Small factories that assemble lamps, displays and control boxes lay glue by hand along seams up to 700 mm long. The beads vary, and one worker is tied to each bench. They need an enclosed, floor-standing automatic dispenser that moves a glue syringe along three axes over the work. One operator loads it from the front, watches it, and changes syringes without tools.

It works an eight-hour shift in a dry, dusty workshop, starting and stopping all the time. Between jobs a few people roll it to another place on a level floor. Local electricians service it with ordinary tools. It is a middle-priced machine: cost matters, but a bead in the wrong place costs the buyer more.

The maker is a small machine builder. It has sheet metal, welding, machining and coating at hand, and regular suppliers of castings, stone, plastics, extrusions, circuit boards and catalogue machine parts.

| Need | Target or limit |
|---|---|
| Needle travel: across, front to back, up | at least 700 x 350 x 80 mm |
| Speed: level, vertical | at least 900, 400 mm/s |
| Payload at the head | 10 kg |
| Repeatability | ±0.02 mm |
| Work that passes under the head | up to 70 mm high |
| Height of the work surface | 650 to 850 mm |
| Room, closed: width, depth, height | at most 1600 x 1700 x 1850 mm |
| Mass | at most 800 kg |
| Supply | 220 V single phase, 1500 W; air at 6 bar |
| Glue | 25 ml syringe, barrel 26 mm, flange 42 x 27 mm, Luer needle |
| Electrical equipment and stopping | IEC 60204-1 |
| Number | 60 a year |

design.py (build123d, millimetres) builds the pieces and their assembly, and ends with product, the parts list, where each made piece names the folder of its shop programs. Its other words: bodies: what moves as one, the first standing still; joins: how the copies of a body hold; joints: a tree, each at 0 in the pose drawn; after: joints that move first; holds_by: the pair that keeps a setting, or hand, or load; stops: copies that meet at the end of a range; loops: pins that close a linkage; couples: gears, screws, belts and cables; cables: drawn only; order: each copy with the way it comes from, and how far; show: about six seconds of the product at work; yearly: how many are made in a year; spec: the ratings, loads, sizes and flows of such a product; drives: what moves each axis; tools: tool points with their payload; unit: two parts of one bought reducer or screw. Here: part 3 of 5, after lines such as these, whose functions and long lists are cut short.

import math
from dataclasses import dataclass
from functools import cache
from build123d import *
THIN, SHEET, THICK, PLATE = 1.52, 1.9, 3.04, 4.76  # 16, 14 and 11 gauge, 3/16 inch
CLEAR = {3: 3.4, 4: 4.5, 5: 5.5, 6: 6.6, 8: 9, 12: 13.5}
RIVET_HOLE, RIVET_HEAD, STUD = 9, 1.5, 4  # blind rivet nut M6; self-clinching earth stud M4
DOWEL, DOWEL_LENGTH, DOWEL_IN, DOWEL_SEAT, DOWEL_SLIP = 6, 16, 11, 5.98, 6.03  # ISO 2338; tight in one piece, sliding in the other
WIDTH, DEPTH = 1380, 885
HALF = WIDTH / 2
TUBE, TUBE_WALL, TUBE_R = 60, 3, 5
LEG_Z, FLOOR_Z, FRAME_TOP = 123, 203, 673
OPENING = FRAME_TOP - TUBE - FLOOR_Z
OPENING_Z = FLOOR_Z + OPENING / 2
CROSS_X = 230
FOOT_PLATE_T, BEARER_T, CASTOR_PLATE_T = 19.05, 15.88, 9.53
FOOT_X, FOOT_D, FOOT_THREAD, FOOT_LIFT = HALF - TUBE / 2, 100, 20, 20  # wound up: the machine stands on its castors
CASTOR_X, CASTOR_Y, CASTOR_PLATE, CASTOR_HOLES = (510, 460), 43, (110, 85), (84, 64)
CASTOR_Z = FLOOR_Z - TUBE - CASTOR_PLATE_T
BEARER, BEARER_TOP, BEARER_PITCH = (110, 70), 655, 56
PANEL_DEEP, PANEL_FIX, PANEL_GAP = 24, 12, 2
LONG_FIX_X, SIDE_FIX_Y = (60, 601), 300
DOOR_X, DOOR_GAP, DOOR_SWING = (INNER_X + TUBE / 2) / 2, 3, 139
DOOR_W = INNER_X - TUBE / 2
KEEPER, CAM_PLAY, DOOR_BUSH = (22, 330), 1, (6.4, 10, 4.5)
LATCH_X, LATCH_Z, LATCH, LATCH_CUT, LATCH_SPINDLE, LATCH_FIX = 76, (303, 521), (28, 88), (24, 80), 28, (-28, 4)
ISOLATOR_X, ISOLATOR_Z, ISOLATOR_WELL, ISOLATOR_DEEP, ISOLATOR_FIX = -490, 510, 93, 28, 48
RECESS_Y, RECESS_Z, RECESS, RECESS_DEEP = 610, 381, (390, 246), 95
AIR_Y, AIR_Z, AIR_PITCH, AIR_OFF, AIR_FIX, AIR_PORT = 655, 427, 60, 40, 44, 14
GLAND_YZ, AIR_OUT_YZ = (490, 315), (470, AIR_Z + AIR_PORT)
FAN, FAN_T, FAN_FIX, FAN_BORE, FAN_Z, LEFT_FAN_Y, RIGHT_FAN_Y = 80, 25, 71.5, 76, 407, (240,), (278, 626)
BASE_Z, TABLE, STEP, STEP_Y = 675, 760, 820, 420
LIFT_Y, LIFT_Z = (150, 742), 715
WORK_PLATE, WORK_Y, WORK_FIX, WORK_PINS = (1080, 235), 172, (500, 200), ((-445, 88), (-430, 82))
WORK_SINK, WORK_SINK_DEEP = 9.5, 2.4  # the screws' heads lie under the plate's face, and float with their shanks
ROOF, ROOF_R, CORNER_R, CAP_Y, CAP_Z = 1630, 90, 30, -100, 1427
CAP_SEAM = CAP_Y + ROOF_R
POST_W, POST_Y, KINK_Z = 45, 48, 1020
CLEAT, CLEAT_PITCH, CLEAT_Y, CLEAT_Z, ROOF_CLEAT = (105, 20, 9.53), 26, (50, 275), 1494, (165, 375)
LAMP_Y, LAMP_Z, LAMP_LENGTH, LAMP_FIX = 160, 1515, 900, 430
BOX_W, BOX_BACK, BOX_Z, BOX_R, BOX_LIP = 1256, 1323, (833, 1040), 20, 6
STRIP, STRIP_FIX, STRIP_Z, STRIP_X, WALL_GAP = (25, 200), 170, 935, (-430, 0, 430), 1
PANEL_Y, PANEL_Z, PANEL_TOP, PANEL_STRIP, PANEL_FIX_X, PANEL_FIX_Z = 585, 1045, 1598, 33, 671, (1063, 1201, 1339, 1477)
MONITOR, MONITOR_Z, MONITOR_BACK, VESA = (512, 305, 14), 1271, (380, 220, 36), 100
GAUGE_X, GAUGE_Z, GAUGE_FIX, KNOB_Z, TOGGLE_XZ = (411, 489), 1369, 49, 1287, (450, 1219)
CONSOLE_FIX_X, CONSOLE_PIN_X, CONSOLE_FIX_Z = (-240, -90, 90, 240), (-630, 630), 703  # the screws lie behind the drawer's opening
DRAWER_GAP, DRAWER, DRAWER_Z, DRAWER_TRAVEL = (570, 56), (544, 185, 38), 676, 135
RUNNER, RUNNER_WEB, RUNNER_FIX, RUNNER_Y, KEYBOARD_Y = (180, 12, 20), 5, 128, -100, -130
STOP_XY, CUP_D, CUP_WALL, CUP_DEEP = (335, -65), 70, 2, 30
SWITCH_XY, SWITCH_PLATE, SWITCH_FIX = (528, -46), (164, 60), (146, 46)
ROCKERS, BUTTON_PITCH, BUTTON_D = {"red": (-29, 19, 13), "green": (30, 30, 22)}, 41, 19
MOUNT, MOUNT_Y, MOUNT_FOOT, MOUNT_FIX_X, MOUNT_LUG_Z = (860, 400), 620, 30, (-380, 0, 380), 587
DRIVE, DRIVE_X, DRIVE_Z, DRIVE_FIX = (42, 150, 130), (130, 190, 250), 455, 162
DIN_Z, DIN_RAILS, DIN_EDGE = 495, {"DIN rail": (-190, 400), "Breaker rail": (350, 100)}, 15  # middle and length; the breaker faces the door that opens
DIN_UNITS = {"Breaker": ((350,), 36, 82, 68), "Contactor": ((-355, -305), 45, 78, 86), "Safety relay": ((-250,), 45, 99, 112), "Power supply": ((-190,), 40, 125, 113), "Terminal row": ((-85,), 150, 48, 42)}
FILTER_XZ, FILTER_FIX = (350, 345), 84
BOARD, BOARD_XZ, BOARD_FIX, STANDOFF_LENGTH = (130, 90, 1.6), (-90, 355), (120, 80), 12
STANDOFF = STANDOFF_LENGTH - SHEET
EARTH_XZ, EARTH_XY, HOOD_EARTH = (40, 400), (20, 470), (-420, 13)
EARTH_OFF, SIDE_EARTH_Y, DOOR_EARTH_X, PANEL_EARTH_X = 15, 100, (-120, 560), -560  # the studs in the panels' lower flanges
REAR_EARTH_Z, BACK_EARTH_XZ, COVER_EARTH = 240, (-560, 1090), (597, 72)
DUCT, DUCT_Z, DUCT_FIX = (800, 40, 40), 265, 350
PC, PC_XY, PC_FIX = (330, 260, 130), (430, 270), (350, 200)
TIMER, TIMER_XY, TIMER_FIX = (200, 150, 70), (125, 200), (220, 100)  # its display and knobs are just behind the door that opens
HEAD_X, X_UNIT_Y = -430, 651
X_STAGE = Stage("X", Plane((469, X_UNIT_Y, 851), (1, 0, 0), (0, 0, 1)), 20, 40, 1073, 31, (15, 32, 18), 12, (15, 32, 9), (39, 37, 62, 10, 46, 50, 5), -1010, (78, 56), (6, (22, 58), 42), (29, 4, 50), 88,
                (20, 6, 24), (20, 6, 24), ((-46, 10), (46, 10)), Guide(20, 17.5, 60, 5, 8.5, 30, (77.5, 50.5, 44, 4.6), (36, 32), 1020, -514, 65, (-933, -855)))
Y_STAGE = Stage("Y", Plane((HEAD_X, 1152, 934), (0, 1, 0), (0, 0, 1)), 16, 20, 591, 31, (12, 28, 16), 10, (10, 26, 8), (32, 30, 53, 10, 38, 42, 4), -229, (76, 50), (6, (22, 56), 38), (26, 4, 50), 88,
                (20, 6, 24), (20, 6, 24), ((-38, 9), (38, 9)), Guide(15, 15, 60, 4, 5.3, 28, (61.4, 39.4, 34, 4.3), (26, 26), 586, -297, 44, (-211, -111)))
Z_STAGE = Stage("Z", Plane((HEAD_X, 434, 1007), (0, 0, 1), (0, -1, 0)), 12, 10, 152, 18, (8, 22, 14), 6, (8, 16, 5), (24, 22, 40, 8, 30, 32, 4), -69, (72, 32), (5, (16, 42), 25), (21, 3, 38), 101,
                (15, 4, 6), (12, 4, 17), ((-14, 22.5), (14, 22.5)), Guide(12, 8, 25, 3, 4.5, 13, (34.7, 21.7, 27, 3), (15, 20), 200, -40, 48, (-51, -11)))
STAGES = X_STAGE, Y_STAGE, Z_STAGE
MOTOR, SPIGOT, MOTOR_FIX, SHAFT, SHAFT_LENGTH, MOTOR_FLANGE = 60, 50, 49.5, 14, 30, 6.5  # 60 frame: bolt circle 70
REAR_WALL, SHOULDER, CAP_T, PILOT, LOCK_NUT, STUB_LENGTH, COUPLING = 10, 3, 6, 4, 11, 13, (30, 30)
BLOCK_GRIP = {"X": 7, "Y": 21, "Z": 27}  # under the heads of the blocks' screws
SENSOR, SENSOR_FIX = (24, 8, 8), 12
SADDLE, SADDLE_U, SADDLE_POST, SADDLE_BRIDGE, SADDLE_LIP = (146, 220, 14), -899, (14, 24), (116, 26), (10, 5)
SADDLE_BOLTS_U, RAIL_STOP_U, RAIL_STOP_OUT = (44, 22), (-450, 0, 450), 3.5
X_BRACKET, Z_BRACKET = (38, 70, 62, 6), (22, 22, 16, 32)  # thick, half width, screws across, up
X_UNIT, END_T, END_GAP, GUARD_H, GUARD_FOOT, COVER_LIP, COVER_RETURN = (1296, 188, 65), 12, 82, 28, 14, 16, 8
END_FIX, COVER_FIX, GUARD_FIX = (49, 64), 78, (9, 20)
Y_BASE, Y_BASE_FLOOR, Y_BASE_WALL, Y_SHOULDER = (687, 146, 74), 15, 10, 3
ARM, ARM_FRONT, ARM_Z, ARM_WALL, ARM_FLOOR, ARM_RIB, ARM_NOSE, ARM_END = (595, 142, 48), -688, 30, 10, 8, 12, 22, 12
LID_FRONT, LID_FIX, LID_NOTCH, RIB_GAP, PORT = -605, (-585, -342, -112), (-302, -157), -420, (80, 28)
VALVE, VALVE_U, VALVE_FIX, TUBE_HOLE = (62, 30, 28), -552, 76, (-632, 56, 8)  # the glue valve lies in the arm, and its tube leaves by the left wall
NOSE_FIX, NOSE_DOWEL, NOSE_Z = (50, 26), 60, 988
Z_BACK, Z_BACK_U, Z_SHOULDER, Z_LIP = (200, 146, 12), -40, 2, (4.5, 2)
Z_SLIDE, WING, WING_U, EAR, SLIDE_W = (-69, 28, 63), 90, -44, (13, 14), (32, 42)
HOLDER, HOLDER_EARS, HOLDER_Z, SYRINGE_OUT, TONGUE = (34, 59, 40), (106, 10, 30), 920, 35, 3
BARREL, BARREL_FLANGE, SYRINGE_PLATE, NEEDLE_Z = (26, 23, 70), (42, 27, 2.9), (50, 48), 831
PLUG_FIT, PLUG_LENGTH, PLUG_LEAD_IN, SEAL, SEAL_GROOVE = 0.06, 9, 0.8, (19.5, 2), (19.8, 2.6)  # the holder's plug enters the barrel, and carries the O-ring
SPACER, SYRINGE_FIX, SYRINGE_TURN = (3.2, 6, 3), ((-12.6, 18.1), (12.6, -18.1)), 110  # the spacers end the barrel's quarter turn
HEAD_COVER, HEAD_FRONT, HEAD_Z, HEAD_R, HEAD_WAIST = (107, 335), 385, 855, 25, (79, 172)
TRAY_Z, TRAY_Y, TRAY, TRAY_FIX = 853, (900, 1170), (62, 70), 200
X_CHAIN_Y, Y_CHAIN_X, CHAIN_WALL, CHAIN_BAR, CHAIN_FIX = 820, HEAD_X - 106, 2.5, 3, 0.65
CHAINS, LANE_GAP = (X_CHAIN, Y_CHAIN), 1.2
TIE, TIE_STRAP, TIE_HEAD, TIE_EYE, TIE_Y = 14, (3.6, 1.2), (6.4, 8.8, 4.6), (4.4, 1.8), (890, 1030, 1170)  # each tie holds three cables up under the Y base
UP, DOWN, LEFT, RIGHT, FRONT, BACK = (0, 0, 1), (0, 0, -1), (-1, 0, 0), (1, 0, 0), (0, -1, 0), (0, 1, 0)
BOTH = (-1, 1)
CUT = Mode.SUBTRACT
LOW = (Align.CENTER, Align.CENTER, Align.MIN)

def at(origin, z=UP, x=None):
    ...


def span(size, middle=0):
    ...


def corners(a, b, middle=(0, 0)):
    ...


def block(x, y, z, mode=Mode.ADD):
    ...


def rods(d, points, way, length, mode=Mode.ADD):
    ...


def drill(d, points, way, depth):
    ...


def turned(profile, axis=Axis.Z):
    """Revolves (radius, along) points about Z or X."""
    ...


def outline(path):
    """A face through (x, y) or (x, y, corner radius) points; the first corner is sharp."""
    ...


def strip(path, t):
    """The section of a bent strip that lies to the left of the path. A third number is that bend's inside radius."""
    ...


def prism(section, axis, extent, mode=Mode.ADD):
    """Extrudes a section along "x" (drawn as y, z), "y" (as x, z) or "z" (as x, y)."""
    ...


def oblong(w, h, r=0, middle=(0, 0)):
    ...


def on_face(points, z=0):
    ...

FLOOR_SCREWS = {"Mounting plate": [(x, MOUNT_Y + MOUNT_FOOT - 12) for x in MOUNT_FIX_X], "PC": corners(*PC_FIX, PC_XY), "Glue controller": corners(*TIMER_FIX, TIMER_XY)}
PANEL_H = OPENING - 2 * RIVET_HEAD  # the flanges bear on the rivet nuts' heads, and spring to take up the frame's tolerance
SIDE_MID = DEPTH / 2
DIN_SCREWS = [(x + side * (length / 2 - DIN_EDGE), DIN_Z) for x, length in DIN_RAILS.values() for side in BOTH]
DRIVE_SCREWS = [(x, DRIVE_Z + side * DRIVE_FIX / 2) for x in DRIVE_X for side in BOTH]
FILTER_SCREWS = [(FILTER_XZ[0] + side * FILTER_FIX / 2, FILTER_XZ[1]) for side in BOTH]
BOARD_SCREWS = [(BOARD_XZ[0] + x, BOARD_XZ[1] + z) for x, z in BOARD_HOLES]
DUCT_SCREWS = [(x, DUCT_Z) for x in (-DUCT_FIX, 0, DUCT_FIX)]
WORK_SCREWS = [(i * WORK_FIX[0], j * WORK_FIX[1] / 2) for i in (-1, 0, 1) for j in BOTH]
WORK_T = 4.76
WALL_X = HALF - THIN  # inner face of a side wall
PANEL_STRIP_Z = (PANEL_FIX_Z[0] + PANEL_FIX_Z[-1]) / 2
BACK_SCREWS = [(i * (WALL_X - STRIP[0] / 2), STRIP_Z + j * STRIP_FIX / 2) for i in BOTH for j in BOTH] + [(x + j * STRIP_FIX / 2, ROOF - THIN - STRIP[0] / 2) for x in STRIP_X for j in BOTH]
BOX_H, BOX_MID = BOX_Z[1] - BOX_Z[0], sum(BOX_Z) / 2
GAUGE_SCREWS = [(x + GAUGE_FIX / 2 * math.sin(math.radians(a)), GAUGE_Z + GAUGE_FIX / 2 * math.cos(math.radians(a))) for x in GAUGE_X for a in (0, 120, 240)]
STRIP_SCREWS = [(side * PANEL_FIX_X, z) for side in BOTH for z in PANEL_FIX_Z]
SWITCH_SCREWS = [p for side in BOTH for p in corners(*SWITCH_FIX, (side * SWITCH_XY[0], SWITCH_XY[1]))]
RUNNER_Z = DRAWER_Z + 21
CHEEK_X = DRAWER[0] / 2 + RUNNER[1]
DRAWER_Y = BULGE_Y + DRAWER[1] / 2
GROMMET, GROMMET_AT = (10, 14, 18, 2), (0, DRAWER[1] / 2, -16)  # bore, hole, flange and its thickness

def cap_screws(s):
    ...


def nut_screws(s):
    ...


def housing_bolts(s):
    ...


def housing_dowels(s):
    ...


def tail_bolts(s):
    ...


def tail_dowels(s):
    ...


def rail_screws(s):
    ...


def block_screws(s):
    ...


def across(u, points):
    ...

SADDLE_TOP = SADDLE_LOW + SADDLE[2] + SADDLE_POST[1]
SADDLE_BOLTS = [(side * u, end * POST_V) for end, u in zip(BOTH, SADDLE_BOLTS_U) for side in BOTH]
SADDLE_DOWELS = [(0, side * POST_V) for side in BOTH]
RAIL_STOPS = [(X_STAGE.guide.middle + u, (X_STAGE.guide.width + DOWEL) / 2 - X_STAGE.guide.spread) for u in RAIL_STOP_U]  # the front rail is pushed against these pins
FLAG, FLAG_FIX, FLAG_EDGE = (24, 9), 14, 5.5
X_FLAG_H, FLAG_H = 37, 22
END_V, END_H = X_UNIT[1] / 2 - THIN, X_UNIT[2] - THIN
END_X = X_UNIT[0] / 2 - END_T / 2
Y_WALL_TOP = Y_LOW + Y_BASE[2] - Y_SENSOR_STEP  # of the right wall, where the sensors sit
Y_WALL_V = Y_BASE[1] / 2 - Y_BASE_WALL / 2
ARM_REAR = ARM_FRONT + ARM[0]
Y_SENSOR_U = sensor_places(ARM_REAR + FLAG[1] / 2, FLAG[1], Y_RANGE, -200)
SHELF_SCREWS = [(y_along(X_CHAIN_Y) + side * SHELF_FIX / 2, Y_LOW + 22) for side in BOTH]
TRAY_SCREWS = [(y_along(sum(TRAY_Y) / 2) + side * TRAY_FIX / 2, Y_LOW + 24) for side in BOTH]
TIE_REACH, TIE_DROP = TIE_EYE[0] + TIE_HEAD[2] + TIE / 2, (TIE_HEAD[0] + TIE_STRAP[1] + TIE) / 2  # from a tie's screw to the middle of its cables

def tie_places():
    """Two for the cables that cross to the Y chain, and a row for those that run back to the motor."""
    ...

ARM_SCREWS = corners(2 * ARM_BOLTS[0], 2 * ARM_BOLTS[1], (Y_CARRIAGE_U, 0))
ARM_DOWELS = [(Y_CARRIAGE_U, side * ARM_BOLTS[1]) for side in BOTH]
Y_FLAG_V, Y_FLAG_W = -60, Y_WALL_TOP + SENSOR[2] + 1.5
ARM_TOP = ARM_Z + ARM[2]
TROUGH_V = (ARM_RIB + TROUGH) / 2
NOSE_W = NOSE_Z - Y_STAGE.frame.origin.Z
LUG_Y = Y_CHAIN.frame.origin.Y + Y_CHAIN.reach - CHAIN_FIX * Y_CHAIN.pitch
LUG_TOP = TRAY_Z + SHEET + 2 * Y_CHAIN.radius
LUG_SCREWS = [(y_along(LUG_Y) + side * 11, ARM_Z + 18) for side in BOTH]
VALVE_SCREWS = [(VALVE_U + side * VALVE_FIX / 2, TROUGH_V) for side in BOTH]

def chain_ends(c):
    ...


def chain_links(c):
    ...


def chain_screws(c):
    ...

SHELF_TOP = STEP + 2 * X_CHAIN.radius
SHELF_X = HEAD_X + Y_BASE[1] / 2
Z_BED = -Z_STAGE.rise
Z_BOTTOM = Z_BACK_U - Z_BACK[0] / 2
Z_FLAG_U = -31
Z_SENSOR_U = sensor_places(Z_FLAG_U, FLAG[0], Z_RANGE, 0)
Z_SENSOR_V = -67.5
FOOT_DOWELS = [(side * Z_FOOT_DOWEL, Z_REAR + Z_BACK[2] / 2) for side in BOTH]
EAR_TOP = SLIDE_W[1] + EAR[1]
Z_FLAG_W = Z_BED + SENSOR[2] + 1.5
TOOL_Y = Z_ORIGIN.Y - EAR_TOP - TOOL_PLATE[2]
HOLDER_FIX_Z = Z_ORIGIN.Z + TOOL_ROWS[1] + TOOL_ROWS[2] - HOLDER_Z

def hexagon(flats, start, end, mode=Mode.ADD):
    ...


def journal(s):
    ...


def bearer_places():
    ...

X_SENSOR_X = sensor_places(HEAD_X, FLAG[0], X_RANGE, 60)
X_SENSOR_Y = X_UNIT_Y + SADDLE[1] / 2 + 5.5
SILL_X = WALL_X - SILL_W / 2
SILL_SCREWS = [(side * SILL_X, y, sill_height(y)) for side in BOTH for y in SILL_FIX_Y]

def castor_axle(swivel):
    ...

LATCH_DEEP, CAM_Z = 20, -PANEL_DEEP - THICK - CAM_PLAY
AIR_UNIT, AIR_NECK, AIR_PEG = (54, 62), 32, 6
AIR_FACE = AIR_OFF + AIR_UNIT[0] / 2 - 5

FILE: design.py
AIR_NECKS = [(k * AIR_PITCH, -AIR_UNIT[1] / 2, AIR_OFF - 2) for k in (-1, 0, 1)]
AIR_PEGS = [(k * AIR_PITCH, side * 18, AIR_FACE) for k in (-1, 0, 1) for side in BOTH]


def make_air_set():
    """Filter, regulator and lubricator on two wall brackets; X runs with the air, Y is up."""
    with BuildPart() as body:
        for k in (-1, 0, 1):
            prism(oblong(AIR_UNIT[0], AIR_UNIT[0] - 6, 6, (k * AIR_PITCH, AIR_OFF - 2)), "y", span(AIR_UNIT[1]))
        for side in BOTH:
            block(span(12, side * AIR_PITCH / 2), span(AIR_FIX + 14), (0, AIR_OFF + 20))
            drill(8, [(side * (AIR_PITCH + AIR_UNIT[0] / 2), AIR_PORT, AIR_OFF)], (-side, 0, 0), AIR_PITCH + AIR_UNIT[0] / 2)
            drill(13.2, [(side * (AIR_PITCH + AIR_UNIT[0] / 2), AIR_PORT, AIR_OFF)], (-side, 0, 0), 11)  # G1/4
        drill(5, on_face(corners(AIR_PITCH, AIR_FIX)), UP, 12)
        drill(AIR_NECK, AIR_NECKS, BACK, 8)
        rods(AIR_PEG, AIR_PEGS, UP, 3)
    return body.part


@cache
def make_air_cover():
    with BuildPart() as cover:
        block(span(44), span(AIR_UNIT[1] - 2), (0, 6))
        chamfer(cover.edges().group_by(Axis.Z)[-1], 2)
        drill(AIR_PEG - 0.04, [(x, y, 0) for x, y, _ in AIR_PEGS[2:4]], UP, 4)
    return cover.part


@cache
def make_air_bowl():
    with BuildPart() as bowl:
        turned([(0, -6), (AIR_NECK / 2, -6), (AIR_NECK / 2, 0), (23, 0), (22, 70), (16, 84), (6, 86), (6, 100), (0, 100)])
        block(span(8), (19, 24), (14, 62), CUT)
    return bowl.part


def make_air_knob():
    with BuildPart() as knob:
        turned([(0, -6), (AIR_NECK / 2, -6), (AIR_NECK / 2, 0), (20, 0), (20, 14), (17, 16), (16, 52), (0, 54)])
    return knob.part


def make_air_dial():
    with BuildPart() as dial:
        prism(oblong(28, 32, 3), "z", (0, 6))
        drill(22, [(0, 0, 6)], DOWN, 1)
    return dial.part


@cache
def make_fitting(thread, long, body, length, hose):
    with BuildPart() as fitting:
        turned([(hose / 4, -long), (thread / 2, -long), (thread / 2, 0), (body / 2, 0), (body / 2, length - 4), (body / 2 - 1, length - 4), (body / 2 - 1, length - 1.5), (body / 2, length - 1.5), (body / 2, length),
                (hose / 2 + 0.1, length), (hose / 2 + 0.1, 2), (hose / 4, 2)])
    return fitting.part


def coupler_plug():
    with BuildPart(mode=Mode.PRIVATE) as plug:
        turned([(0, 0), (8, 0), (8, 22), (9.5, 22), (9.5, 29), (6.5, 29), (6.5, 40), (4.7, 42), (4.7, 44), (6.5, 46), (6.5, 48), (5.5, 49), (5.5, 56), (0, 56)], Axis.X)
    return plug.part

def make_air_inlet():
    """A swivel elbow whose coupler plug looks out of the recess, along X."""
    with BuildPart() as elbow:
        rods(13.2, [(0, 0, 0)], DOWN, 9)  # G1/4
        hexagon(17, 0, 6)
        rods(18, [(0, 0, 6)], UP, 19)
        with Locations((0, 0, 15)):
            add(coupler_plug())
        drill(7, [(0, 0, -9)], UP, 28)
        drill(6, [(0, 0, 15)], RIGHT, 56)
    return elbow.part


@cache
def make_gland():
    with BuildPart() as gland:
        turned([(5, -8), (8, -8), (8, 0), (7.6, 0), (7.6, 5.5), (10.6, 5.5), (10.6, 19), (7.6, 25), (5, 25)])
        hexagon(19, 0, 3.5)
        drill(10, [(0, 0, 0)], UP, 3.5)
    return gland.part


def make_mains_plug():
    with BuildPart() as plug:
        prism(outline([(0, -8), (22, -17, 4), (46, -17), (46, 17), (22, 17, 4), (0, 8)]), "z", (0, 22))
        rods(4.8, [(46, side * 9.5, 11) for side in BOTH], RIGHT, 19)
    return plug.part


def make_monitor():
    w, h, thick = MONITOR
    with BuildPart() as monitor:
        prism(oblong(w, h, 4), "z", (0, thick))
        prism(oblong(*MONITOR_BACK[:2], 12), "z", (-MONITOR_BACK[2], 0))
        block(span(w - 34), span(h - 36, 2), (thick - 2, thick), CUT)
        block(span(w - 20), span(h - 22, 2), (thick - 6, thick - 2), CUT)  # the panel lies under the bezel
        drill(4, on_face(corners(VESA, VESA), -MONITOR_BACK[2]), UP, 10)
    return monitor.part


def make_screen():
    with BuildPart() as screen:
        block(span(MONITOR[0] - 24), span(MONITOR[1] - 26, 2), (MONITOR[2] - 4, MONITOR[2] - 2))
    return screen.part


def make_screen_gasket():
    with BuildPart() as gasket:
        block(span(MONITOR[0] - 24), span(MONITOR[1] - 26, 2), (MONITOR[2] - 6, MONITOR[2] - 4))
        block(span(MONITOR[0] - 36), span(MONITOR[1] - 38, 2), (0, MONITOR[2]), CUT)
    return gasket.part


@cache
def make_gauge():
    with BuildPart() as gauge:
        turned([(0, -38), (5, -38), (5, -24), (20, -24), (20, 0), (28, 0), (28, 1.2), (21, 1.2), (20.5, 6), (18.5, 6), (18.5, 2), (0, 2)])
        with PolarLocations(GAUGE_FIX / 2, 3, 90):
            Hole(CLEAR[3] / 2)
    return gauge.part


@cache
def make_gauge_dial():
    with BuildPart() as dial:
        rods(37, [(0, 0, 2)], UP, 1)
        with Locations((0, 0, 3)), PolarLocations(15, 11, -45, 297):
            Box(4, 0.8, 0.6, mode=CUT)
        with Locations(Location((-3, -3, 3.4), 45)):
            Box(20, 1.4, 1)
    return dial.part


@cache
def make_regulator():
    with BuildPart() as body:
        prism(oblong(40, 40, 6), "z", (-48, -SHEET))
        rods(30, [(0, 0, -SHEET)], UP, SHEET + 8)
        rods(8, [(0, 0, 8)], UP, 16)
    return body.part


@cache
def make_regulator_knob():
    with BuildPart() as knob:
        turned([(3.98, 8), (10, 8), (10, 14), (14, 14), (14, 32), (12.5, 34), (0, 34), (0, 25), (3.98, 25)])
    return knob.part


def make_toggle_valve():
    with BuildPart() as valve:
        block(span(18), span(26), (-36, -SHEET))
        rods(12, [(0, 0, -SHEET)], UP, SHEET + 9)
    return valve.part


def make_toggle_lever():
    with BuildPart() as lever:
        turned([(0, 9), (2, 9), (3.2, 26), (2, 28), (0, 28)])
    return lever.part


@cache
def make_stop_button():
    with BuildPart() as body:
        turned([(0, -40), (10.5, -40), (10.5, -14), (11, -14), (11, 0), (15, 0), (15, 6), (0, 6)])
    return body.part


@cache
def make_stop_head():
    with BuildPart() as head:
        turned([(0, 6), (11, 6), (11, 20), (22, 21), (22, 28), (18, 30.5), (9, 31.6), (0, 32)])
    return head.part


@cache
def make_button():
    with BuildPart() as button:
        turned([(0, -30), (BUTTON_D / 2, -30), (BUTTON_D / 2, 0), (11, 0), (10.5, 1.6), (8, 1.6), (8, 0.8), (7.5, 0.8), (7.5, 2), (0, 2)])
    return button.part


def make_rocker_body(w, h):
    """It snaps into its cut-out by a sprung barb at each end."""
    with BuildPart() as body:
        block(span(w + 3), span(h + 3), (0, 4))
        block(span(w - 4), span(h), (-16, 0))
        for side in BOTH:
            barb = [(w / 2 - 2, -16), (w / 2, -16), (w / 2 + 0.6, -THIN - 0.05), (w / 2, -THIN - 0.05), (w / 2, -0.3), (w / 2 - 0.8, -0.3), (w / 2 - 0.8, -14), (w / 2 - 2, -14)]
            prism(outline([(side * x, z) for x, z in barb]), "y", span(h - 4))
    return body.part


def make_rocker(w, h):
    with BuildPart() as rocker:
        prism(outline([(2 - w / 2, 4), (w / 2 - 2, 4), (w / 2 - 2, 6), (0, 6.5), (2 - w / 2, 10)]), "y", span(h - 3))
    return rocker.part


# ---------------------------------------------------------------- bought: the drawer's slides and the electrics
def runner_section(outer):
    _, thick, high = RUNNER
    if outer:
        half = [(thick, high / 2), (2, high / 2), (2, high / 2 - 3), (3, high / 2 - 3), (3, high / 2 - 1.2), (thick - RUNNER_WEB, high / 2 - 1.2)]
    else:
        half = [(0, high / 2 - 3.05), (3.05, high / 2 - 3.05), (3.05, high / 2 - 1.25), (thick - RUNNER_WEB - 0.05, high / 2 - 1.25)]
    return outline([*half, *[(y, -z) for y, z in half[::-1]]])


@cache
def make_runner(outer):
    """Along X; the drawer lies on y = 0."""
    with BuildPart() as runner:
        prism(runner_section(outer), "x", span(RUNNER[0]))
        drill(4, [(side * RUNNER_FIX / 2, RUNNER[1] * outer, 0) for side in BOTH], FRONT if outer else BACK, RUNNER_WEB if outer else 6)
    return runner.part


def make_grommet():
    bore, hole, flange, thick = GROMMET
    with BuildPart() as grommet:
        turned([(bore / 2, thick), (flange / 2, thick), (flange / 2, 0), (hole / 2, 0), (hole / 2, -THIN), (flange / 2, -THIN), (flange / 2, -THIN - thick), (bore / 2, -THIN - thick)])
        fillet(grommet.edges().filter_by(GeomType.CIRCLE).group_by(SortBy.RADIUS)[-1], 0.4 * thick)
    return grommet.part


def make_keyboard():
    with BuildPart() as keyboard:
        prism(oblong(440, 130, 6), "z", (0, 14))
        with Locations((0, 0, 14)), GridLocations(19, 19, 22, 6):
            Box(15, 15, 5, align=LOW)
    return keyboard.part


def cased(w, h, deep, fix, tabs):
    """A case on z = 0 with a foot plate that reaches past its screws."""
    prism(oblong(w, h, 3), "z", (0, deep))
    block(span(tabs[0]), span(tabs[1]), (0, 2))
    drill(CLEAR[4], on_face(fix), UP, 2)


@cache
def make_servo_drive():
    w, h, deep = DRIVE
    with BuildPart() as drive:
        cased(w, h, deep, [(0, side * DRIVE_FIX / 2) for side in BOTH], (w - 8, DRIVE_FIX + 12))
        with Locations((w / 2 - 4, 0, 0)), GridLocations(0, 8, 1, 16):
            Box(8, 4, 120, mode=CUT)
        for y, long in ((45, 36), (0, 30), (-45, 40)):  # supply, encoder and motor sockets
            block(span(14, -6), span(long, y), (deep, deep + 10))
    return drive.part


def make_mains_filter():
    with BuildPart() as case:
        cased(68, 50, 34, [(side * FILTER_FIX / 2, 0) for side in BOTH], (FILTER_FIX + 12, 30))
    return case.part


def make_pc():
    with BuildPart() as case:
        cased(*PC, corners(*PC_FIX), (PC_FIX[0] + 16, PC[1] - 20))
        with Locations((0, 0, PC[2])), GridLocations(12, 0, 24, 1):
            Box(6, PC[1], 24, mode=CUT)
    return case.part


def make_glue_controller():
    with BuildPart() as case:
        cased(*TIMER, corners(*TIMER_FIX), (TIMER_FIX[0] + 16, TIMER[1] - 20))
        block((-80, 0), span(4, -TIMER[1] / 2), (30, 58), CUT)
        rods(20, [(x, -TIMER[1] / 2, 40) for x in (35, 70)], FRONT, 14)
    return case.part


def make_glue_valve():
    """Its inlets and its lead are at +X, its outlet at -X."""
    with BuildPart() as valve:
        cased(*VALVE, [(side * VALVE_FIX / 2, 0) for side in BOTH], (VALVE_FIX + 12, VALVE[1] - 10))
    return valve.part


def make_work_light():
    with BuildPart() as light:
        cased(2 * LAMP_FIX - 30, 30, 22, [(side * LAMP_FIX, 0) for side in BOTH], (LAMP_LENGTH, 24))
    return light.part


def make_din_rail(name):
    length = DIN_RAILS[name][1]
    with BuildPart() as rail:  # EN 60715, 35 x 7.5
        prism(strip([(-17.5, 6.5), (-13.5, 6.5, 0.5), (-13.5, 0, 0.5), (13.5, 0, 0.5), (13.5, 6.5, 0.5), (17.5, 6.5)], 1), "x", span(length))
        drill(CLEAR[4], [(side * (length / 2 - DIN_EDGE), 0, 0) for side in BOTH], UP, 1)
    return rail.part


def make_din_unit(name):
    """It snaps onto the rail by a sprung catch at each lip."""
    _, w, h, deep = DIN_UNITS[name]
    upper = [(17.55, 7.5), (17.55, 6.45), (16.8, 6.45), (17.6, 3), (h / 2, 3), (h / 2, 0.7 * deep), (h / 2 - 14, 0.7 * deep), (h / 2 - 14, deep)]
    with BuildPart() as unit:
        prism(outline([*upper, *[(-y, z) for y, z in upper[::-1]]]), "x", span(w))
        for side in BOTH:
            block(span(w), (side * 18.8, side * 21), (3, 18), CUT)
            block(span(w), (side * 16.4, side * 17.55), (7.5, 18), CUT)
        count = max(int(w // 11), 2)
        drill(5, [((k - (count - 1) / 2) * w / count, side * (h / 2 - 7), 0.7 * deep) for k in range(count) for side in BOTH], DOWN, 6)
    return unit.part


def make_cable_duct():
    long, wide, deep = DUCT
    with BuildPart() as duct:
        prism(strip([(-wide / 2, deep), (-wide / 2, 0), (wide / 2, 0), (wide / 2, deep)], THIN), "x", span(long))
        with Locations((0, wide / 2, deep)), GridLocations(20, 0, 39, 1):
            Box(10, 6, 2 * deep - 14, mode=CUT)
        drill(CLEAR[4], [(x, 0, 0) for x, _ in DUCT_SCREWS], UP, THIN)
    return duct.part


def make_earth_tag():
    with BuildPart() as tag:
        prism(oblong(14.5, 8, 3.5, (3.25, 0)), "z", (0, 0.8))
        rods(4, [(9, 0, 0)], UP, 12)
        drill(4.3, [(0, 0, 0)], UP, 0.8)
    return tag.part


# ---------------------------------------------------------------- bought: the syringe, hanging from z = 0
def make_barrel():
    outside, bore, long = BARREL
    with BuildPart() as barrel:
        turned([(0, 0), (outside / 2, 0), (outside / 2, 4 - long), (5, -long - 1), (5, -long - 6), (0, -long - 6)])
        with BuildSketch():
            SlotOverall(*BARREL_FLANGE[:2], rotation=90)
        extrude(amount=-BARREL_FLANGE[2])
        drill(bore, [(0, 0, 0)], DOWN, long - 6)
        drill(2, [(0, 0, 0)], DOWN, long + 6)
        drill(4.2, [(0, 0, -long - 6)], UP, 5)  # Luer lock, ISO 80369-7
    return barrel.part


def make_piston():
    r = BARREL[1] / 2
    with BuildPart() as piston:
        turned([(0, -31), (r, -26), (r, -12), (r - 1, -12), (r - 1, -25), (0, -29.8)])
    return piston.part


def make_needle():
    top, tip = -BARREL[2] - 1, NEEDLE_Z - HOLDER_Z
    with BuildPart() as needle:
        turned([(0.3, top), (2.1, top), (2.1, top - 5), (3.5, top - 5), (2, top - 9), (0.6, top - 9), (0.6, tip), (0.3, tip)])
    return needle.part


def make_seal():
    with BuildPart() as seal:
        Torus(sum(SEAL) / 2, SEAL[1] / 2)
    return seal.part


# ================================================================ where the copies lie
PLACES, SCREWS = {}, {}  # the screws of the three stages, of the door's pivots and of the latch cams go in with medium thread locker


def front(x, y, z):
    return at((x, y, z), FRONT, RIGHT)


def rear(x, y, z):
    return at((x, y, z), BACK, LEFT)


def left(x, y, z):
    return at((x, y, z), LEFT, FRONT)


def right(x, y, z):
    return at((x, y, z), RIGHT, BACK)


def within(frames, points, way=UP):
    return [frame * at(p, way) for frame in (frames if isinstance(frames, list) else [frames]) for p in points]


def cap(name, d, length, places):
    SCREWS[name], PLACES[name] = ("ISO4762", d, length), places


def button(name, d, length, places):
    SCREWS[name], PLACES[name] = ("ISO7380", d, length), places


HERE = Location()
REAR_STRIP_X = [i * DOOR_X + j * (DOOR_W - STRIP[0]) / 2 for i in BOTH for j in BOTH]
RAIL_Z = (FLOOR_Z - TUBE / 2, FRAME_TOP - TUBE / 2)
LEGS = corners(2 * FOOT_X, DEPTH - TUBE, (0, DEPTH / 2))
CASTORS = [Pos(side * x, y, CASTOR_Z) for side in BOTH for x, y in zip(CASTOR_X, (CASTOR_Y, DEPTH - CASTOR_Y))]
LEFT_PANEL, RIGHT_PANEL = left(-HALF, SIDE_MID, OPENING_Z), right(HALF, SIDE_MID, OPENING_Z)
FANS = [left(THIN - HALF, y, FAN_Z) for y in LEFT_FAN_Y] + [right(HALF - THIN, y, FAN_Z) for y in RIGHT_FAN_Y]
LATCHES = [front(LATCH_X, 0, z) for z in LATCH_Z]
PIVOTS = [at((LONG_FIX_X[1], PANEL_FIX, OPENING_Z - side * (OPENING / 2 - RIVET_HEAD)), (0, 0, side)) for side in (1, -1)]
RECESS_X = RECESS_DEEP - HALF
AIR_SET = left(RECESS_X, AIR_Y, AIR_Z)
GLANDS = [left(RECESS_X, *GLAND_YZ), right(RECESS_X + THIN, *AIR_OUT_YZ)]
ISOLATOR = front(ISOLATOR_X, ISOLATOR_DEEP, ISOLATOR_Z)
MOUNT_FACE = front(0, MOUNT_Y, 0)
PANEL_FACE = front(0, PANEL_Y, 0)
CONSOLE = Pos(0, 0, TABLE)
STOPS = [Pos(side * STOP_XY[0], STOP_XY[1], TABLE - CUP_DEEP) for side in BOTH]
SWITCHES = [Pos(side * SWITCH_XY[0], SWITCH_XY[1], TABLE) for side in BOTH]
RUNNERS = [at((side * DRAWER[0] / 2, RUNNER_Y, RUNNER_Z), UP, (0, -side, 0)) for side in BOTH]
SIDE_CLEATS = [at((side * HALF, y, CLEAT_Z), (side, 0, 0), UP) for side in BOTH for y in CLEAT_Y]
ROOF_CLEATS = [Pos(side * ROOF_CLEAT[0], ROOF_CLEAT[1], ROOF) for side in BOTH]
X_AT, Y_AT, Z_AT = (Location(s.frame) for s in STAGES)
SYRINGE = Pos(HEAD_X, TOOL_Y - SYRINGE_OUT, HOLDER_Z)
HEAD = Pos(HEAD_X, HEAD_FRONT, HEAD_Z)
LAMP = at((0, LAMP_Y, LAMP_Z), DOWN, RIGHT)
FLANGE_Z = OPENING_Z - PANEL_H / 2 + THIN
EARTHED = {  # where the tag lies, and the sheet under it
    "Mounting plate": (MOUNT_FACE * Pos(*EARTH_XZ), SHEET), "Floor": (Pos(*EARTH_XY, FLOOR_Z), SHEET), "Lamp rail": (rear(HOOD_EARTH[0], LAMP_Y + 25, LAMP_Z + HOOD_EARTH[1]), SHEET),
    "Monitor panel": (at((PANEL_EARTH_X, PANEL_Y + EARTH_OFF, PANEL_Z + SHEET), UP, BACK), SHEET),
    "Left panel": (at((EARTH_OFF - HALF, SIDE_EARTH_Y, FLANGE_Z), UP, RIGHT), THIN), "Right panel": (at((HALF - EARTH_OFF, SIDE_EARTH_Y, FLANGE_Z), UP, LEFT), THIN),
    "Switch door": (at((DOOR_EARTH_X[0], EARTH_OFF, FLANGE_Z), UP, BACK), THIN), "Door": (at((DOOR_EARTH_X[1], EARTH_OFF, FLOOR_Z + DOOR_GAP + THIN), UP, BACK), THIN),
    **{f"Rear panel-{k}": (front(side * DOOR_X, DEPTH - SHEET, REAR_EARTH_Z), SHEET) for k, side in enumerate(BOTH, 1)},
    "Back wall": (front(BACK_EARTH_XZ[0], DEPTH - THICK, BACK_EARTH_XZ[1]), THICK), "X cover": (at((COVER_EARTH[0], X_UNIT_Y + COVER_EARTH[1], STEP + END_H), DOWN, RIGHT), THIN),
}

PLACES.update({
    "Leg": [at((x, y, (LEG_Z + FOOT_PLATE_T + FRAME_TOP) / 2), RIGHT, UP) for x, y in LEGS],
    "Long rail": [Pos(0, y, z) * Rot(Z=turn) * Rot(Y=180 * k) for y, turn in ((TUBE / 2, 0), (DEPTH - TUBE / 2, 180)) for k, z in enumerate(RAIL_Z)],
    "Side rail": [Pos(x, DEPTH / 2, z) * Rot(Z=math.copysign(90, x)) * Rot(Y=180 * (z > OPENING_Z)) for x, z in [(side * FOOT_X, z) for side in BOTH for z in RAIL_Z] + [(side * CROSS_X, RAIL_Z[1]) for side in BOTH]],
    "Mullion": [at((0, TUBE / 2, OPENING_Z), BACK, UP), at((0, DEPTH - TUBE / 2, OPENING_Z), FRONT, UP)],
    "Foot plate": [Pos(x, y, LEG_Z) for x, y in LEGS], "Castor plate": CASTORS, "Bearer": bearer_places(), "Floor": [Pos(0, DEPTH / 2, FLOOR_Z)],
    "Keeper": [front((TUBE + KEEPER[0]) / 2, PANEL_DEEP, OPENING_Z)], "Plate lug": [front(side * CROSS_X, MOUNT_Y + SHEET, MOUNT_LUG_Z) for side in BOTH],
    "Foot pad": [Pos(x, y, FOOT_LIFT) for x, y in LEGS], "Foot stud": [Pos(x, y, FOOT_LIFT) for x, y in LEGS], "Foot nut": [at((x, y, LEG_Z), DOWN) for x, y in LEGS],
    "Swivel castor": CASTORS[:2], "Rigid castor": CASTORS[2:],
    **{f"{kind} {piece}": [p * castor_axle(kind == "Swivel") * Rot(X=90) for p in places] for kind, places in (("Swivel", CASTORS[:2]), ("Rigid", CASTORS[2:])) for piece in ("wheel", "tyre")},
    "Base pad": within(bearer_places(), [(-BEARER_PITCH / 2, 0, BASE_Z - BEARER_TOP)]), "Pad nut": within(bearer_places(), [(-BEARER_PITCH / 2, 0, -BEARER_T)], DOWN),
    "Base washer": within(bearer_places(), [(BEARER_PITCH / 2, 0, -BEARER_T)], DOWN), "Granite base": [HERE], "Work plate": [Pos(0, WORK_Y, TABLE)],
    "Lifting insert": [at((side * HALF, y, LIFT_Z), (-side, 0, 0)) for side in BOTH for y in LIFT_Y],
    "Left panel": [LEFT_PANEL], "Right panel": [RIGHT_PANEL], "Rear panel": [rear(-DOOR_X, DEPTH, OPENING_Z), rear(DOOR_X, DEPTH, OPENING_Z)],
    "Switch door": [front(-DOOR_X, 0, OPENING_Z)], "Door": [front(DOOR_X, 0, OPENING_Z)], "Door bush": PIVOTS, "Door washer": PIVOTS[:1],
    "Air recess": [right(RECESS_X + THIN, RECESS_Y, RECESS_Z)], "Switch recess": [rear(ISOLATOR_X, ISOLATOR_DEEP + THIN, ISOLATOR_Z)],
    "Latch body": LATCHES, "Latch button": LATCHES, "Latch clip": LATCHES, **{name: [p * Pos(0, LATCH_SPINDLE) for p in LATCHES] for name in ("Latch handle", "Latch cam")},
    "Isolator plate": [ISOLATOR], "Isolator knob": [ISOLATOR], "Isolator": [ISOLATOR * Pos(Z=-THIN)],
    "Fan": FANS, "Fan rotor": FANS, "Fan guard": [p * Pos(Z=THIN) for p in FANS], "Fan nut": within(FANS, on_face(corners(FAN_FIX, FAN_FIX), -FAN_T), DOWN),
    "Air set": [AIR_SET], "Air cover": [AIR_SET * Pos(k * AIR_PITCH, 0, AIR_FACE) for k in (-1, 0, 1)], "Air dial": [AIR_SET * Pos(0, 0, AIR_FACE + 6)],
    "Air bowl": [AIR_SET * at((side * AIR_PITCH, -AIR_UNIT[1] / 2, AIR_OFF - 2), FRONT, RIGHT) for side in BOTH], "Air knob": within(AIR_SET, [(0, -AIR_UNIT[1] / 2, AIR_OFF - 2)], FRONT),
    **{name: [AIR_SET * at((side * (AIR_PITCH + AIR_UNIT[0] / 2), AIR_PORT, AIR_OFF), (side, 0, 0), UP)] for name, side in zip(("Air inlet", "Air fitting"), BOTH)},
    "Gland": GLANDS, "Gland nut": within(GLANDS, [(0, 0, -THIN)], DOWN), "Mains plug": [at((RECESS_X - 45, GLAND_YZ[0] + 190, RECESS_Z - RECESS[1] / 2 + THIN), UP, BACK)],
    "Mounting plate": [Pos(0, MOUNT_Y, FLOOR_Z)], **{name: [MOUNT_FACE * Pos(x, DIN_Z)] for name, (x, _) in DIN_RAILS.items()}, **{name: [MOUNT_FACE * Pos(x, DIN_Z) for x in unit[0]] for name, unit in DIN_UNITS.items()},
    "Servo drive": [MOUNT_FACE * Pos(x, DRIVE_Z) for x in DRIVE_X], "Mains filter": [MOUNT_FACE * Pos(*FILTER_XZ)], "Cable duct": [MOUNT_FACE * Pos(0, DUCT_SCREWS[0][1])],
    "Standoff": within(MOUNT_FACE, on_face(BOARD_SCREWS, -SHEET)), "IO board": [MOUNT_FACE * Pos(*BOARD_XZ, STANDOFF)],
    "Earth tag": [place for place, _ in EARTHED.values()], "Earth stud": [place * Pos(Z=-thick) for place, thick in EARTHED.values()],
    "PC": [Pos(*PC_XY, FLOOR_Z)], "Glue controller": [Pos(*TIMER_XY, FLOOR_Z)],
    "Right wall": [Pos(HALF, 0, TABLE)], "Left wall": [Pos(-HALF, 0, TABLE)], "Roof": [Pos(Z=ROOF)],
    "Cap corner": [Pos(side * (HALF - ROOF_R), CAP_SEAM, ROOF - ROOF_R) * Rot(Z=turn) for side, turn in ((-1, 180), (1, -90))],
    "Post": [Pos(side * (WALL_X - (POST_W - THIN) / 2), 0, TABLE) for side in BOTH], "Sill": [Pos(side * SILL_X, 0, TABLE) for side in BOTH],
    "Lamp rail": [Pos(0, LAMP_Y, LAMP_Z)], "Work light": [LAMP],
    "Panel strip": [at((side * (WALL_X - PANEL_STRIP / 2), PANEL_Y, PANEL_STRIP_Z), FRONT, (side, 0, 0)) for side in BOTH],
    "Wall strip": [rear(side * (WALL_X - STRIP[0] / 2), DEPTH - THICK, STRIP_Z) for side in BOTH] + [rear(x, DEPTH - THICK, ROOF - THIN - STRIP[0] / 2) * Rot(Z=90) for x in STRIP_X]
    + [rear(x, DEPTH - SHEET, OPENING_Z) for x in REAR_STRIP_X],
    "Cleat": SIDE_CLEATS + ROOF_CLEATS, "Cleat nut": within(SIDE_CLEATS + ROOF_CLEATS, [(side * CLEAT_PITCH / 2, 0, -THIN) for side in BOTH], DOWN),
    "Back wall": [rear(0, DEPTH, STEP)], "Rear box": [Pos(0, DEPTH, BOX_MID)], "Box end": [Pos(side * (BOX_W - THIN) / 2, DEPTH, BOX_MID) for side in BOTH],
    "Monitor panel": [Pos(0, PANEL_Y, PANEL_Z)], "Monitor bridge": [Pos(0, PANEL_Y + SHEET, MONITOR_Z)], **{name: [front(0, PANEL_Y, MONITOR_Z)] for name in ("Monitor", "Screen", "Screen gasket")},
    **{name: [front(x, PANEL_Y, z) for x in GAUGE_X] for name, z in (("Gauge", GAUGE_Z), ("Gauge dial", GAUGE_Z), ("Regulator", KNOB_Z), ("Regulator knob", KNOB_Z), ("Regulator nut", KNOB_Z))},
    **{name: [PANEL_FACE * Pos(*TOGGLE_XZ)] for name in ("Toggle valve", "Toggle lever", "Toggle nut")},
    "Console top": [CONSOLE], "Console skirt": [CONSOLE], "Console back": [CONSOLE], "Console pin": [front(x, DOWEL_IN, CONSOLE_FIX_Z) for x in CONSOLE_PIN_X], "Console cheek": [CONSOLE * Pos(side * (CHEEK_X + SHEET / 2)) for side in BOTH],
    **{name: STOPS for name in ("Stop cup", "Cup floor", "Stop button", "Stop head")}, "Stop nut": within(STOPS, [(0, 0, -SHEET)], DOWN),
    "Rocker plate": SWITCHES[:1], "Button plate": SWITCHES[1:], **{f"{colour.title()} {piece}": [SWITCHES[0] * Pos(rocker[0], 0, THIN)] for colour, rocker in ROCKERS.items() for piece in ("switch", "rocker")},
    "Button": [SWITCHES[1] * Pos(k * BUTTON_PITCH, 0, THIN) for k in (-1, 0, 1)], "Button nut": within(SWITCHES[1], [(k * BUTTON_PITCH, 0, 0) for k in (-1, 0, 1)], DOWN),
    "Drawer": [at((0, DRAWER_Y, DRAWER_Z), DOWN, LEFT)], "Slide channel": RUNNERS, "Slide runner": RUNNERS, "Keyboard": [Pos(0, KEYBOARD_Y, DRAWER_Z + THIN)],
})
PLACES["Grommet"] = within(PLACES["Drawer"], [GROMMET_AT], BACK)
cap("Castor screw", 8, 12, within(CASTORS, on_face(corners(*CASTOR_HOLES), -4), DOWN))
cap("Base screw", 12, 55, within(bearer_places(), [(BEARER_PITCH / 2, 0, -BEARER_T - 2.5)], DOWN))
PANEL_FIXINGS = [(side * (HALF - PANEL_FIX), SIDE_MID + j * SIDE_FIX_Y) for side in BOTH for j in BOTH] + [(-x, PANEL_FIX) for x in LONG_FIX_X]
button("Panel screw", 6, 20, [at((x, y, OPENING_Z - side * (PANEL_H / 2 - THIN)), (0, 0, side)) for side in BOTH for x, y in PANEL_FIXINGS])
PLACES["Rivet nut"] = [at((x, y, OPENING_Z - side * OPENING / 2), (0, 0, side)) for side in BOTH for x, y in [*PANEL_FIXINGS, (LONG_FIX_X[1], PANEL_FIX)]]
button("Door pivot", 6, 20, within(PIVOTS, [(0, 0, DOOR_BUSH[2])]))
button("Fan screw", 4, 35, within(FANS, on_face(corners(FAN_FIX, FAN_FIX), THIN + 1.6)))
button("Latch screw", 4, 8, within(LATCHES, [(0, y, -LATCH_DEEP - THIN) for y in LATCH_FIX], DOWN))
button("Cam screw", 5, 8, within(LATCHES, [(0, LATCH_SPINDLE, CAM_Z - 2.5)], DOWN))
button("Isolator screw", 4, 16, within(ISOLATOR, on_face(corners(ISOLATOR_FIX, ISOLATOR_FIX), 6)))
cap("Air set screw", 5, 10, within(AIR_SET, on_face(corners(AIR_PITCH, AIR_FIX), -THIN), DOWN))
button("Unit screw", 4, 8, within(MOUNT_FACE, on_face(DRIVE_SCREWS + FILTER_SCREWS, 2) + on_face(DIN_SCREWS, 1) + on_face(DUCT_SCREWS, THIN)))
PLACES["Earth washer"] = within(PLACES["Earth tag"], [(0, 0, 0.8)])
PLACES["Earth nut"] = within(PLACES["Earth washer"], [(0, 0, 0.5)])
button("Board screw", 3, 6, within(MOUNT_FACE, on_face(BOARD_SCREWS, STANDOFF + BOARD[2])))
button("Plate screw", 4, 8, within(MOUNT_FACE, [(side * CROSS_X, MOUNT_LUG_Z, 0) for side in BOTH]))
button("Floor screw", 4, 8, [Pos(x, y, FLOOR_Z + (SHEET if name == "Mounting plate" else 2)) for name, points in FLOOR_SCREWS.items() for x, y in points])
button("Work plate screw", 4, 10, [Pos(x, WORK_Y + y, TABLE + WORK_T - WORK_SINK_DEEP) for x, y in WORK_SCREWS])
cap("Sill screw", 6, 12, [Pos(x, y, z + SHEET + 1.6) for x, y, z in SILL_SCREWS])
cap("Cleat screw", 6, 20, within(SIDE_CLEATS, [(side * CLEAT_PITCH / 2, 0, CLEAT[2]) for side in BOTH]))
button("Roof screw", 6, 20, within(ROOF_CLEATS, [(side * CLEAT_PITCH / 2, 0, CLEAT[2]) for side in BOTH]))
button("Light screw", 4, 8, within(LAMP, [(side * LAMP_FIX, 0, 2) for side in BOTH]))
button("Back screw", 4, 8, [rear(x, DEPTH, z) for x, z in BACK_SCREWS])
button("Rear screw", 4, 8, [rear(x, DEPTH, OPENING_Z + side * STRIP_FIX / 2) for x in REAR_STRIP_X for side in BOTH])
button("Strip screw", 4, 8, within(PANEL_FACE, on_face(STRIP_SCREWS, SHEET)))
button("Monitor screw", 4, 10, [rear(x, PANEL_Y + MONITOR_BACK[2] + SHEET, z) for x, z in corners(VESA, VESA, (0, MONITOR_Z))])
button("Gauge screw", 3, 6, within(PANEL_FACE, on_face(GAUGE_SCREWS, 1.2)))
cap("Console screw", 8, 20, [front(x, -PLATE, CONSOLE_FIX_Z) for x in CONSOLE_FIX_X])
button("Switch plate screw", 3, 6, within(CONSOLE, on_face(SWITCH_SCREWS, THIN)))
button("Channel screw", 4, 6, within(RUNNERS, [(side * RUNNER_FIX / 2, RUNNER[1] + SHEET, 0) for side in BOTH], BACK))
button("Runner screw", 4, 6, within(RUNNERS, [(side * RUNNER_FIX / 2, -THIN, 0) for side in BOTH], FRONT))

for s, frame, (rail_screw, block_screw) in zip(STAGES, (X_AT, Y_AT, Z_AT), ((20, 12), (20, 25), (12, 30))):
    g, n, length = s.guide, s.name, s.housing[0]
    PLACES.update({
        f"{n} rail": [frame * Pos(g.middle, side * g.spread, -s.rise) for side in BOTH],
        f"{n} block": [frame * Pos(u, side * g.spread, -s.rise) * Rot(Z=turn) for side in BOTH for u, turn in zip(g.blocks, (180, 0))],
        f"{n} motor housing": [frame], f"{n} ball screw": [frame], f"{n} ball nut": [frame * Pos(s.nut_at)],
        f"{n} bearing cap": [frame * at((s.fixed[2], 0, 0), RIGHT, BACK)], f"{n} housing dowel": within(frame, on_face(housing_dowels(s), DOWEL_IN - s.rise), DOWN),
        **{f"{n} thrust {piece}": [frame * at((0, 0, 0), RIGHT)] for piece in ("bearing", "ring")},
        **{f"{n} tail {piece}": [frame * at((-s.thread, 0, 0), LEFT)] for piece in ("bearing", "ring")},
        f"{n} circlip": [frame * at((-s.thread - s.tail[2], 0, 0), LEFT)], f"{n} lock nut": [frame * at((s.fixed[2], 0, 0), RIGHT, BACK)],
        f"{n} coupling": [frame * Pos((journal(s) + STUB_LENGTH + length - SHAFT_LENGTH) / 2)],
        f"{n} motor": [frame * Pos(length)], f"{n} motor shaft": [frame * Pos(length)],
        f"{n} bumper": within(frame, across(-SHOULDER, s.bumpers), LEFT), f"{n} tail bumper": within(frame, across(-s.thread, s.bumpers), RIGHT),
    })
    cap(f"{n} rail screw", g.screw, rail_screw, within(frame, on_face(rail_screws(s), g.high - g.sink - s.rise)))
    cap(f"{n} block screw", g.screw, block_screw, within(frame, on_face(block_screws(s), g.top - s.rise + BLOCK_GRIP[n])))
    cap(f"{n} housing screw", s.bolts[0], 50, within(frame, on_face(housing_bolts(s), 40 - s.rise)))
    cap(f"{n} cap screw", s.cap[1], 5 * math.ceil((SHOULDER + s.fixed[2] + CAP_T) / 5), within(frame, across(-SHOULDER, cap_screws(s)), LEFT))
    cap(f"{n} motor screw", 4, 16, within(frame, across(length + MOTOR_FLANGE, corners(MOTOR_FIX, MOTOR_FIX)), RIGHT))
    cap(f"{n} nut screw", s.nut[6], 2 * s.nut[3], within(frame, across(s.nut_at - s.nut[3], nut_screws(s)), LEFT))
    if s is not Y_STAGE:
        PLACES[f"{n} nut bracket"] = [frame * at((s.nut_at, 0, 0), LEFT, FRONT)]
    if s is not Z_STAGE:
        PLACES[f"{n} tail support"], PLACES[f"{n} tail dowel"] = [frame * Pos(-s.thread)], within(frame, on_face(tail_dowels(s), DOWEL_IN - s.rise), DOWN)
        cap(f"{n} tail screw", 6, 55, within(frame, on_face(tail_bolts(s), 45 - s.rise)))

SADDLE_AT = X_AT * Pos(SADDLE_U)
Z_FOOT_AT = Z_AT * at((Z_BOTTOM, 0, 0), RIGHT, BACK)
GUARDS = [at((0, X_UNIT_Y + side * X_UNIT[1] / 2, STEP), UP, (-side, 0, 0)) for side in BOTH]
PLACES.update({
    "Saddle": [SADDLE_AT], "Saddle dowel": within(SADDLE_AT, on_face(SADDLE_DOWELS, SADDLE_TOP - DOWEL_IN)), "Rail stop": within(X_AT, on_face(RAIL_STOPS, RAIL_STOP_OUT - DOWEL_LENGTH - X_STAGE.rise)),
    "X end plate": [Pos(side * END_X, X_UNIT_Y, STEP) * Rot(Z=turn) for side in BOTH for turn in (180, 0)], "X guard": GUARDS, "X cover": [Pos(0, X_UNIT_Y, STEP + X_UNIT[2])],
    "X sensor": [Pos(x, X_SENSOR_Y, STEP) for x in X_SENSOR_X], "X flag": [Pos(HEAD_X, X_UNIT_Y + SADDLE[1] / 2, STEP + SENSOR[2] + 1.5)],
    "Y base": [Y_AT], "Y carriage": [Y_AT], "Arm": [Y_AT], "Arm lid": [Y_AT * Pos(Z=ARM_TOP)], "Arm dowel": within(Y_AT, on_face(ARM_DOWELS, ARM_Z - DOWEL_IN)),
    "Y sensor": [Y_AT * Pos(u, -Y_WALL_V, Y_WALL_TOP) for u in Y_SENSOR_U], "Z sensor": [Z_AT * Pos(u, Z_SENSOR_V, Z_BED) for u in Z_SENSOR_U],
    "Flag": [Y_AT * at((ARM_REAR, Y_FLAG_V, Y_FLAG_W), UP, FRONT), Z_AT * at((Z_FLAG_U, -Z_SLIDE[2], Z_FLAG_W), UP, LEFT)],
    "Chain bracket": [Pos(SHELF_X, X_CHAIN_Y, SHELF_TOP)], "Chain tray": [Pos(HEAD_X - Y_BASE[1] / 2, sum(TRAY_Y) / 2, TRAY_Z)], "Chain lug": [Pos(HEAD_X - ARM[1] / 2, LUG_Y, LUG_TOP)],
    **{f"{c.name} {kind} link": chain_links(c)[k::2] for c in CHAINS for k, kind in enumerate(("inner", "outer"))}, **{f"{c.name} {piece}": chain_ends(c) for c in CHAINS for piece in ("chain end", "cable clamp")},
    "Nose dowel": within(Y_AT, across(ARM_FRONT + DOWEL_IN, [(side * NOSE_DOWEL, NOSE_W) for side in BOTH]), LEFT), "Z tail dowel": within(Z_AT, across(Z_BOTTOM + DOWEL_IN, FOOT_DOWELS), LEFT),
    "Glue valve": [Y_AT * Pos(VALVE_U, TROUGH_V, ARM_Z + ARM_FLOOR)], "Cable tie": [Y_AT * place for place in tie_places()],
    "Z back plate": [Z_AT], "Z slide": [Z_AT], "Z foot": [Z_FOOT_AT], "Tool plate": [Z_AT * Pos(Z=EAR_TOP)],
    "Head cover": [HEAD], "Head side": [HEAD * Pos(side * (Z_BACK[1] + THIN) / 2) for side in BOTH],
    **{name: [SYRINGE] for name in ("Syringe holder", "Barrel", "Piston", "Needle")}, "Seal": [SYRINGE * Pos(Z=-PLUG_LENGTH / 2)], "Syringe plate": [SYRINGE * Pos(Z=-SPACER[2])],
    "Plate spacer": within(SYRINGE, on_face(SYRINGE_FIX), DOWN), "Head fitting": within(SYRINGE, [(0, SYRINGE_OUT - 14, HOLDER_FIX_Z)], BACK),
})
cap("X bracket screw", 5, 30, within(X_AT, [(X_STAGE.nut_at + X_BRACKET[0] - 20, side * X_BRACKET[2], X_BRACKET[3]) for side in BOTH], LEFT))
cap("End plate screw", 5, 50, within(PLACES["X end plate"], [(0, v, 40) for v in END_FIX]))
button("Guard screw", 3, 6, within(GUARDS, [(side * END_X, 0, z) for side in BOTH for z in GUARD_FIX], FRONT))
button("X cover screw", 4, 8, within(PLACES["X cover"], on_face(corners(2 * END_X, 2 * COVER_FIX))))
for n in "XYZ":
    cap(f"{n} sensor screw", 3, 10, within(PLACES[f"{n} sensor"], [(-SENSOR_FIX, 0, 4)]))
for n, place, high in zip("XYZ", PLACES["X flag"] + PLACES["Flag"], (X_FLAG_H, FLAG_H, FLAG_H)):
    button(f"{n} flag screw", 3, 6, within(place, [(side * FLAG_FIX / 2, THIN, high - FLAG_EDGE) for side in BOTH], BACK))
cap("Y base screw", 6, 20, within(SADDLE_AT, on_face(SADDLE_BOLTS, SADDLE_TOP + 8)))
cap("Arm screw", 6, 20, within(Y_AT, on_face(ARM_SCREWS, ARM_Z + ARM_FLOOR)))
button("Valve screw", 4, 8, within(Y_AT, on_face(VALVE_SCREWS, ARM_Z + ARM_FLOOR + 2)))
button("Lid screw", 4, 8, within(Y_AT, [(u, 0, ARM_TOP + THIN) for u in LID_FIX]))
button("Shelf screw", 5, 10, within(Y_AT, [(u, -Y_BASE[1] / 2 - THICK, w) for u, w in SHELF_SCREWS], FRONT))
button("Tray screw", 5, 8, within(Y_AT, [(u, Y_BASE[1] / 2 + SHEET, w) for u, w in TRAY_SCREWS], BACK))
button("Tie screw", 4, 8, within(PLACES["Cable tie"], [(TIE_EYE[1] - TIE_DROP, 0, -TIE_REACH)], RIGHT))
button("Lug screw", 4, 8, within(Y_AT, [(u, ARM[1] / 2 + SHEET, w) for u, w in LUG_SCREWS], BACK))
for c, length in zip(CHAINS, (10, 8)):
    button(f"{c.name} chain screw", c.screw, length, [Pos(x, y, z + CHAIN_BAR) for x, y, z in chain_screws(c)])
cap("Nose screw", 6, 16, within(Y_AT, across(ARM_FRONT - 5.5, corners(*NOSE_FIX, (0, NOSE_W))), LEFT))
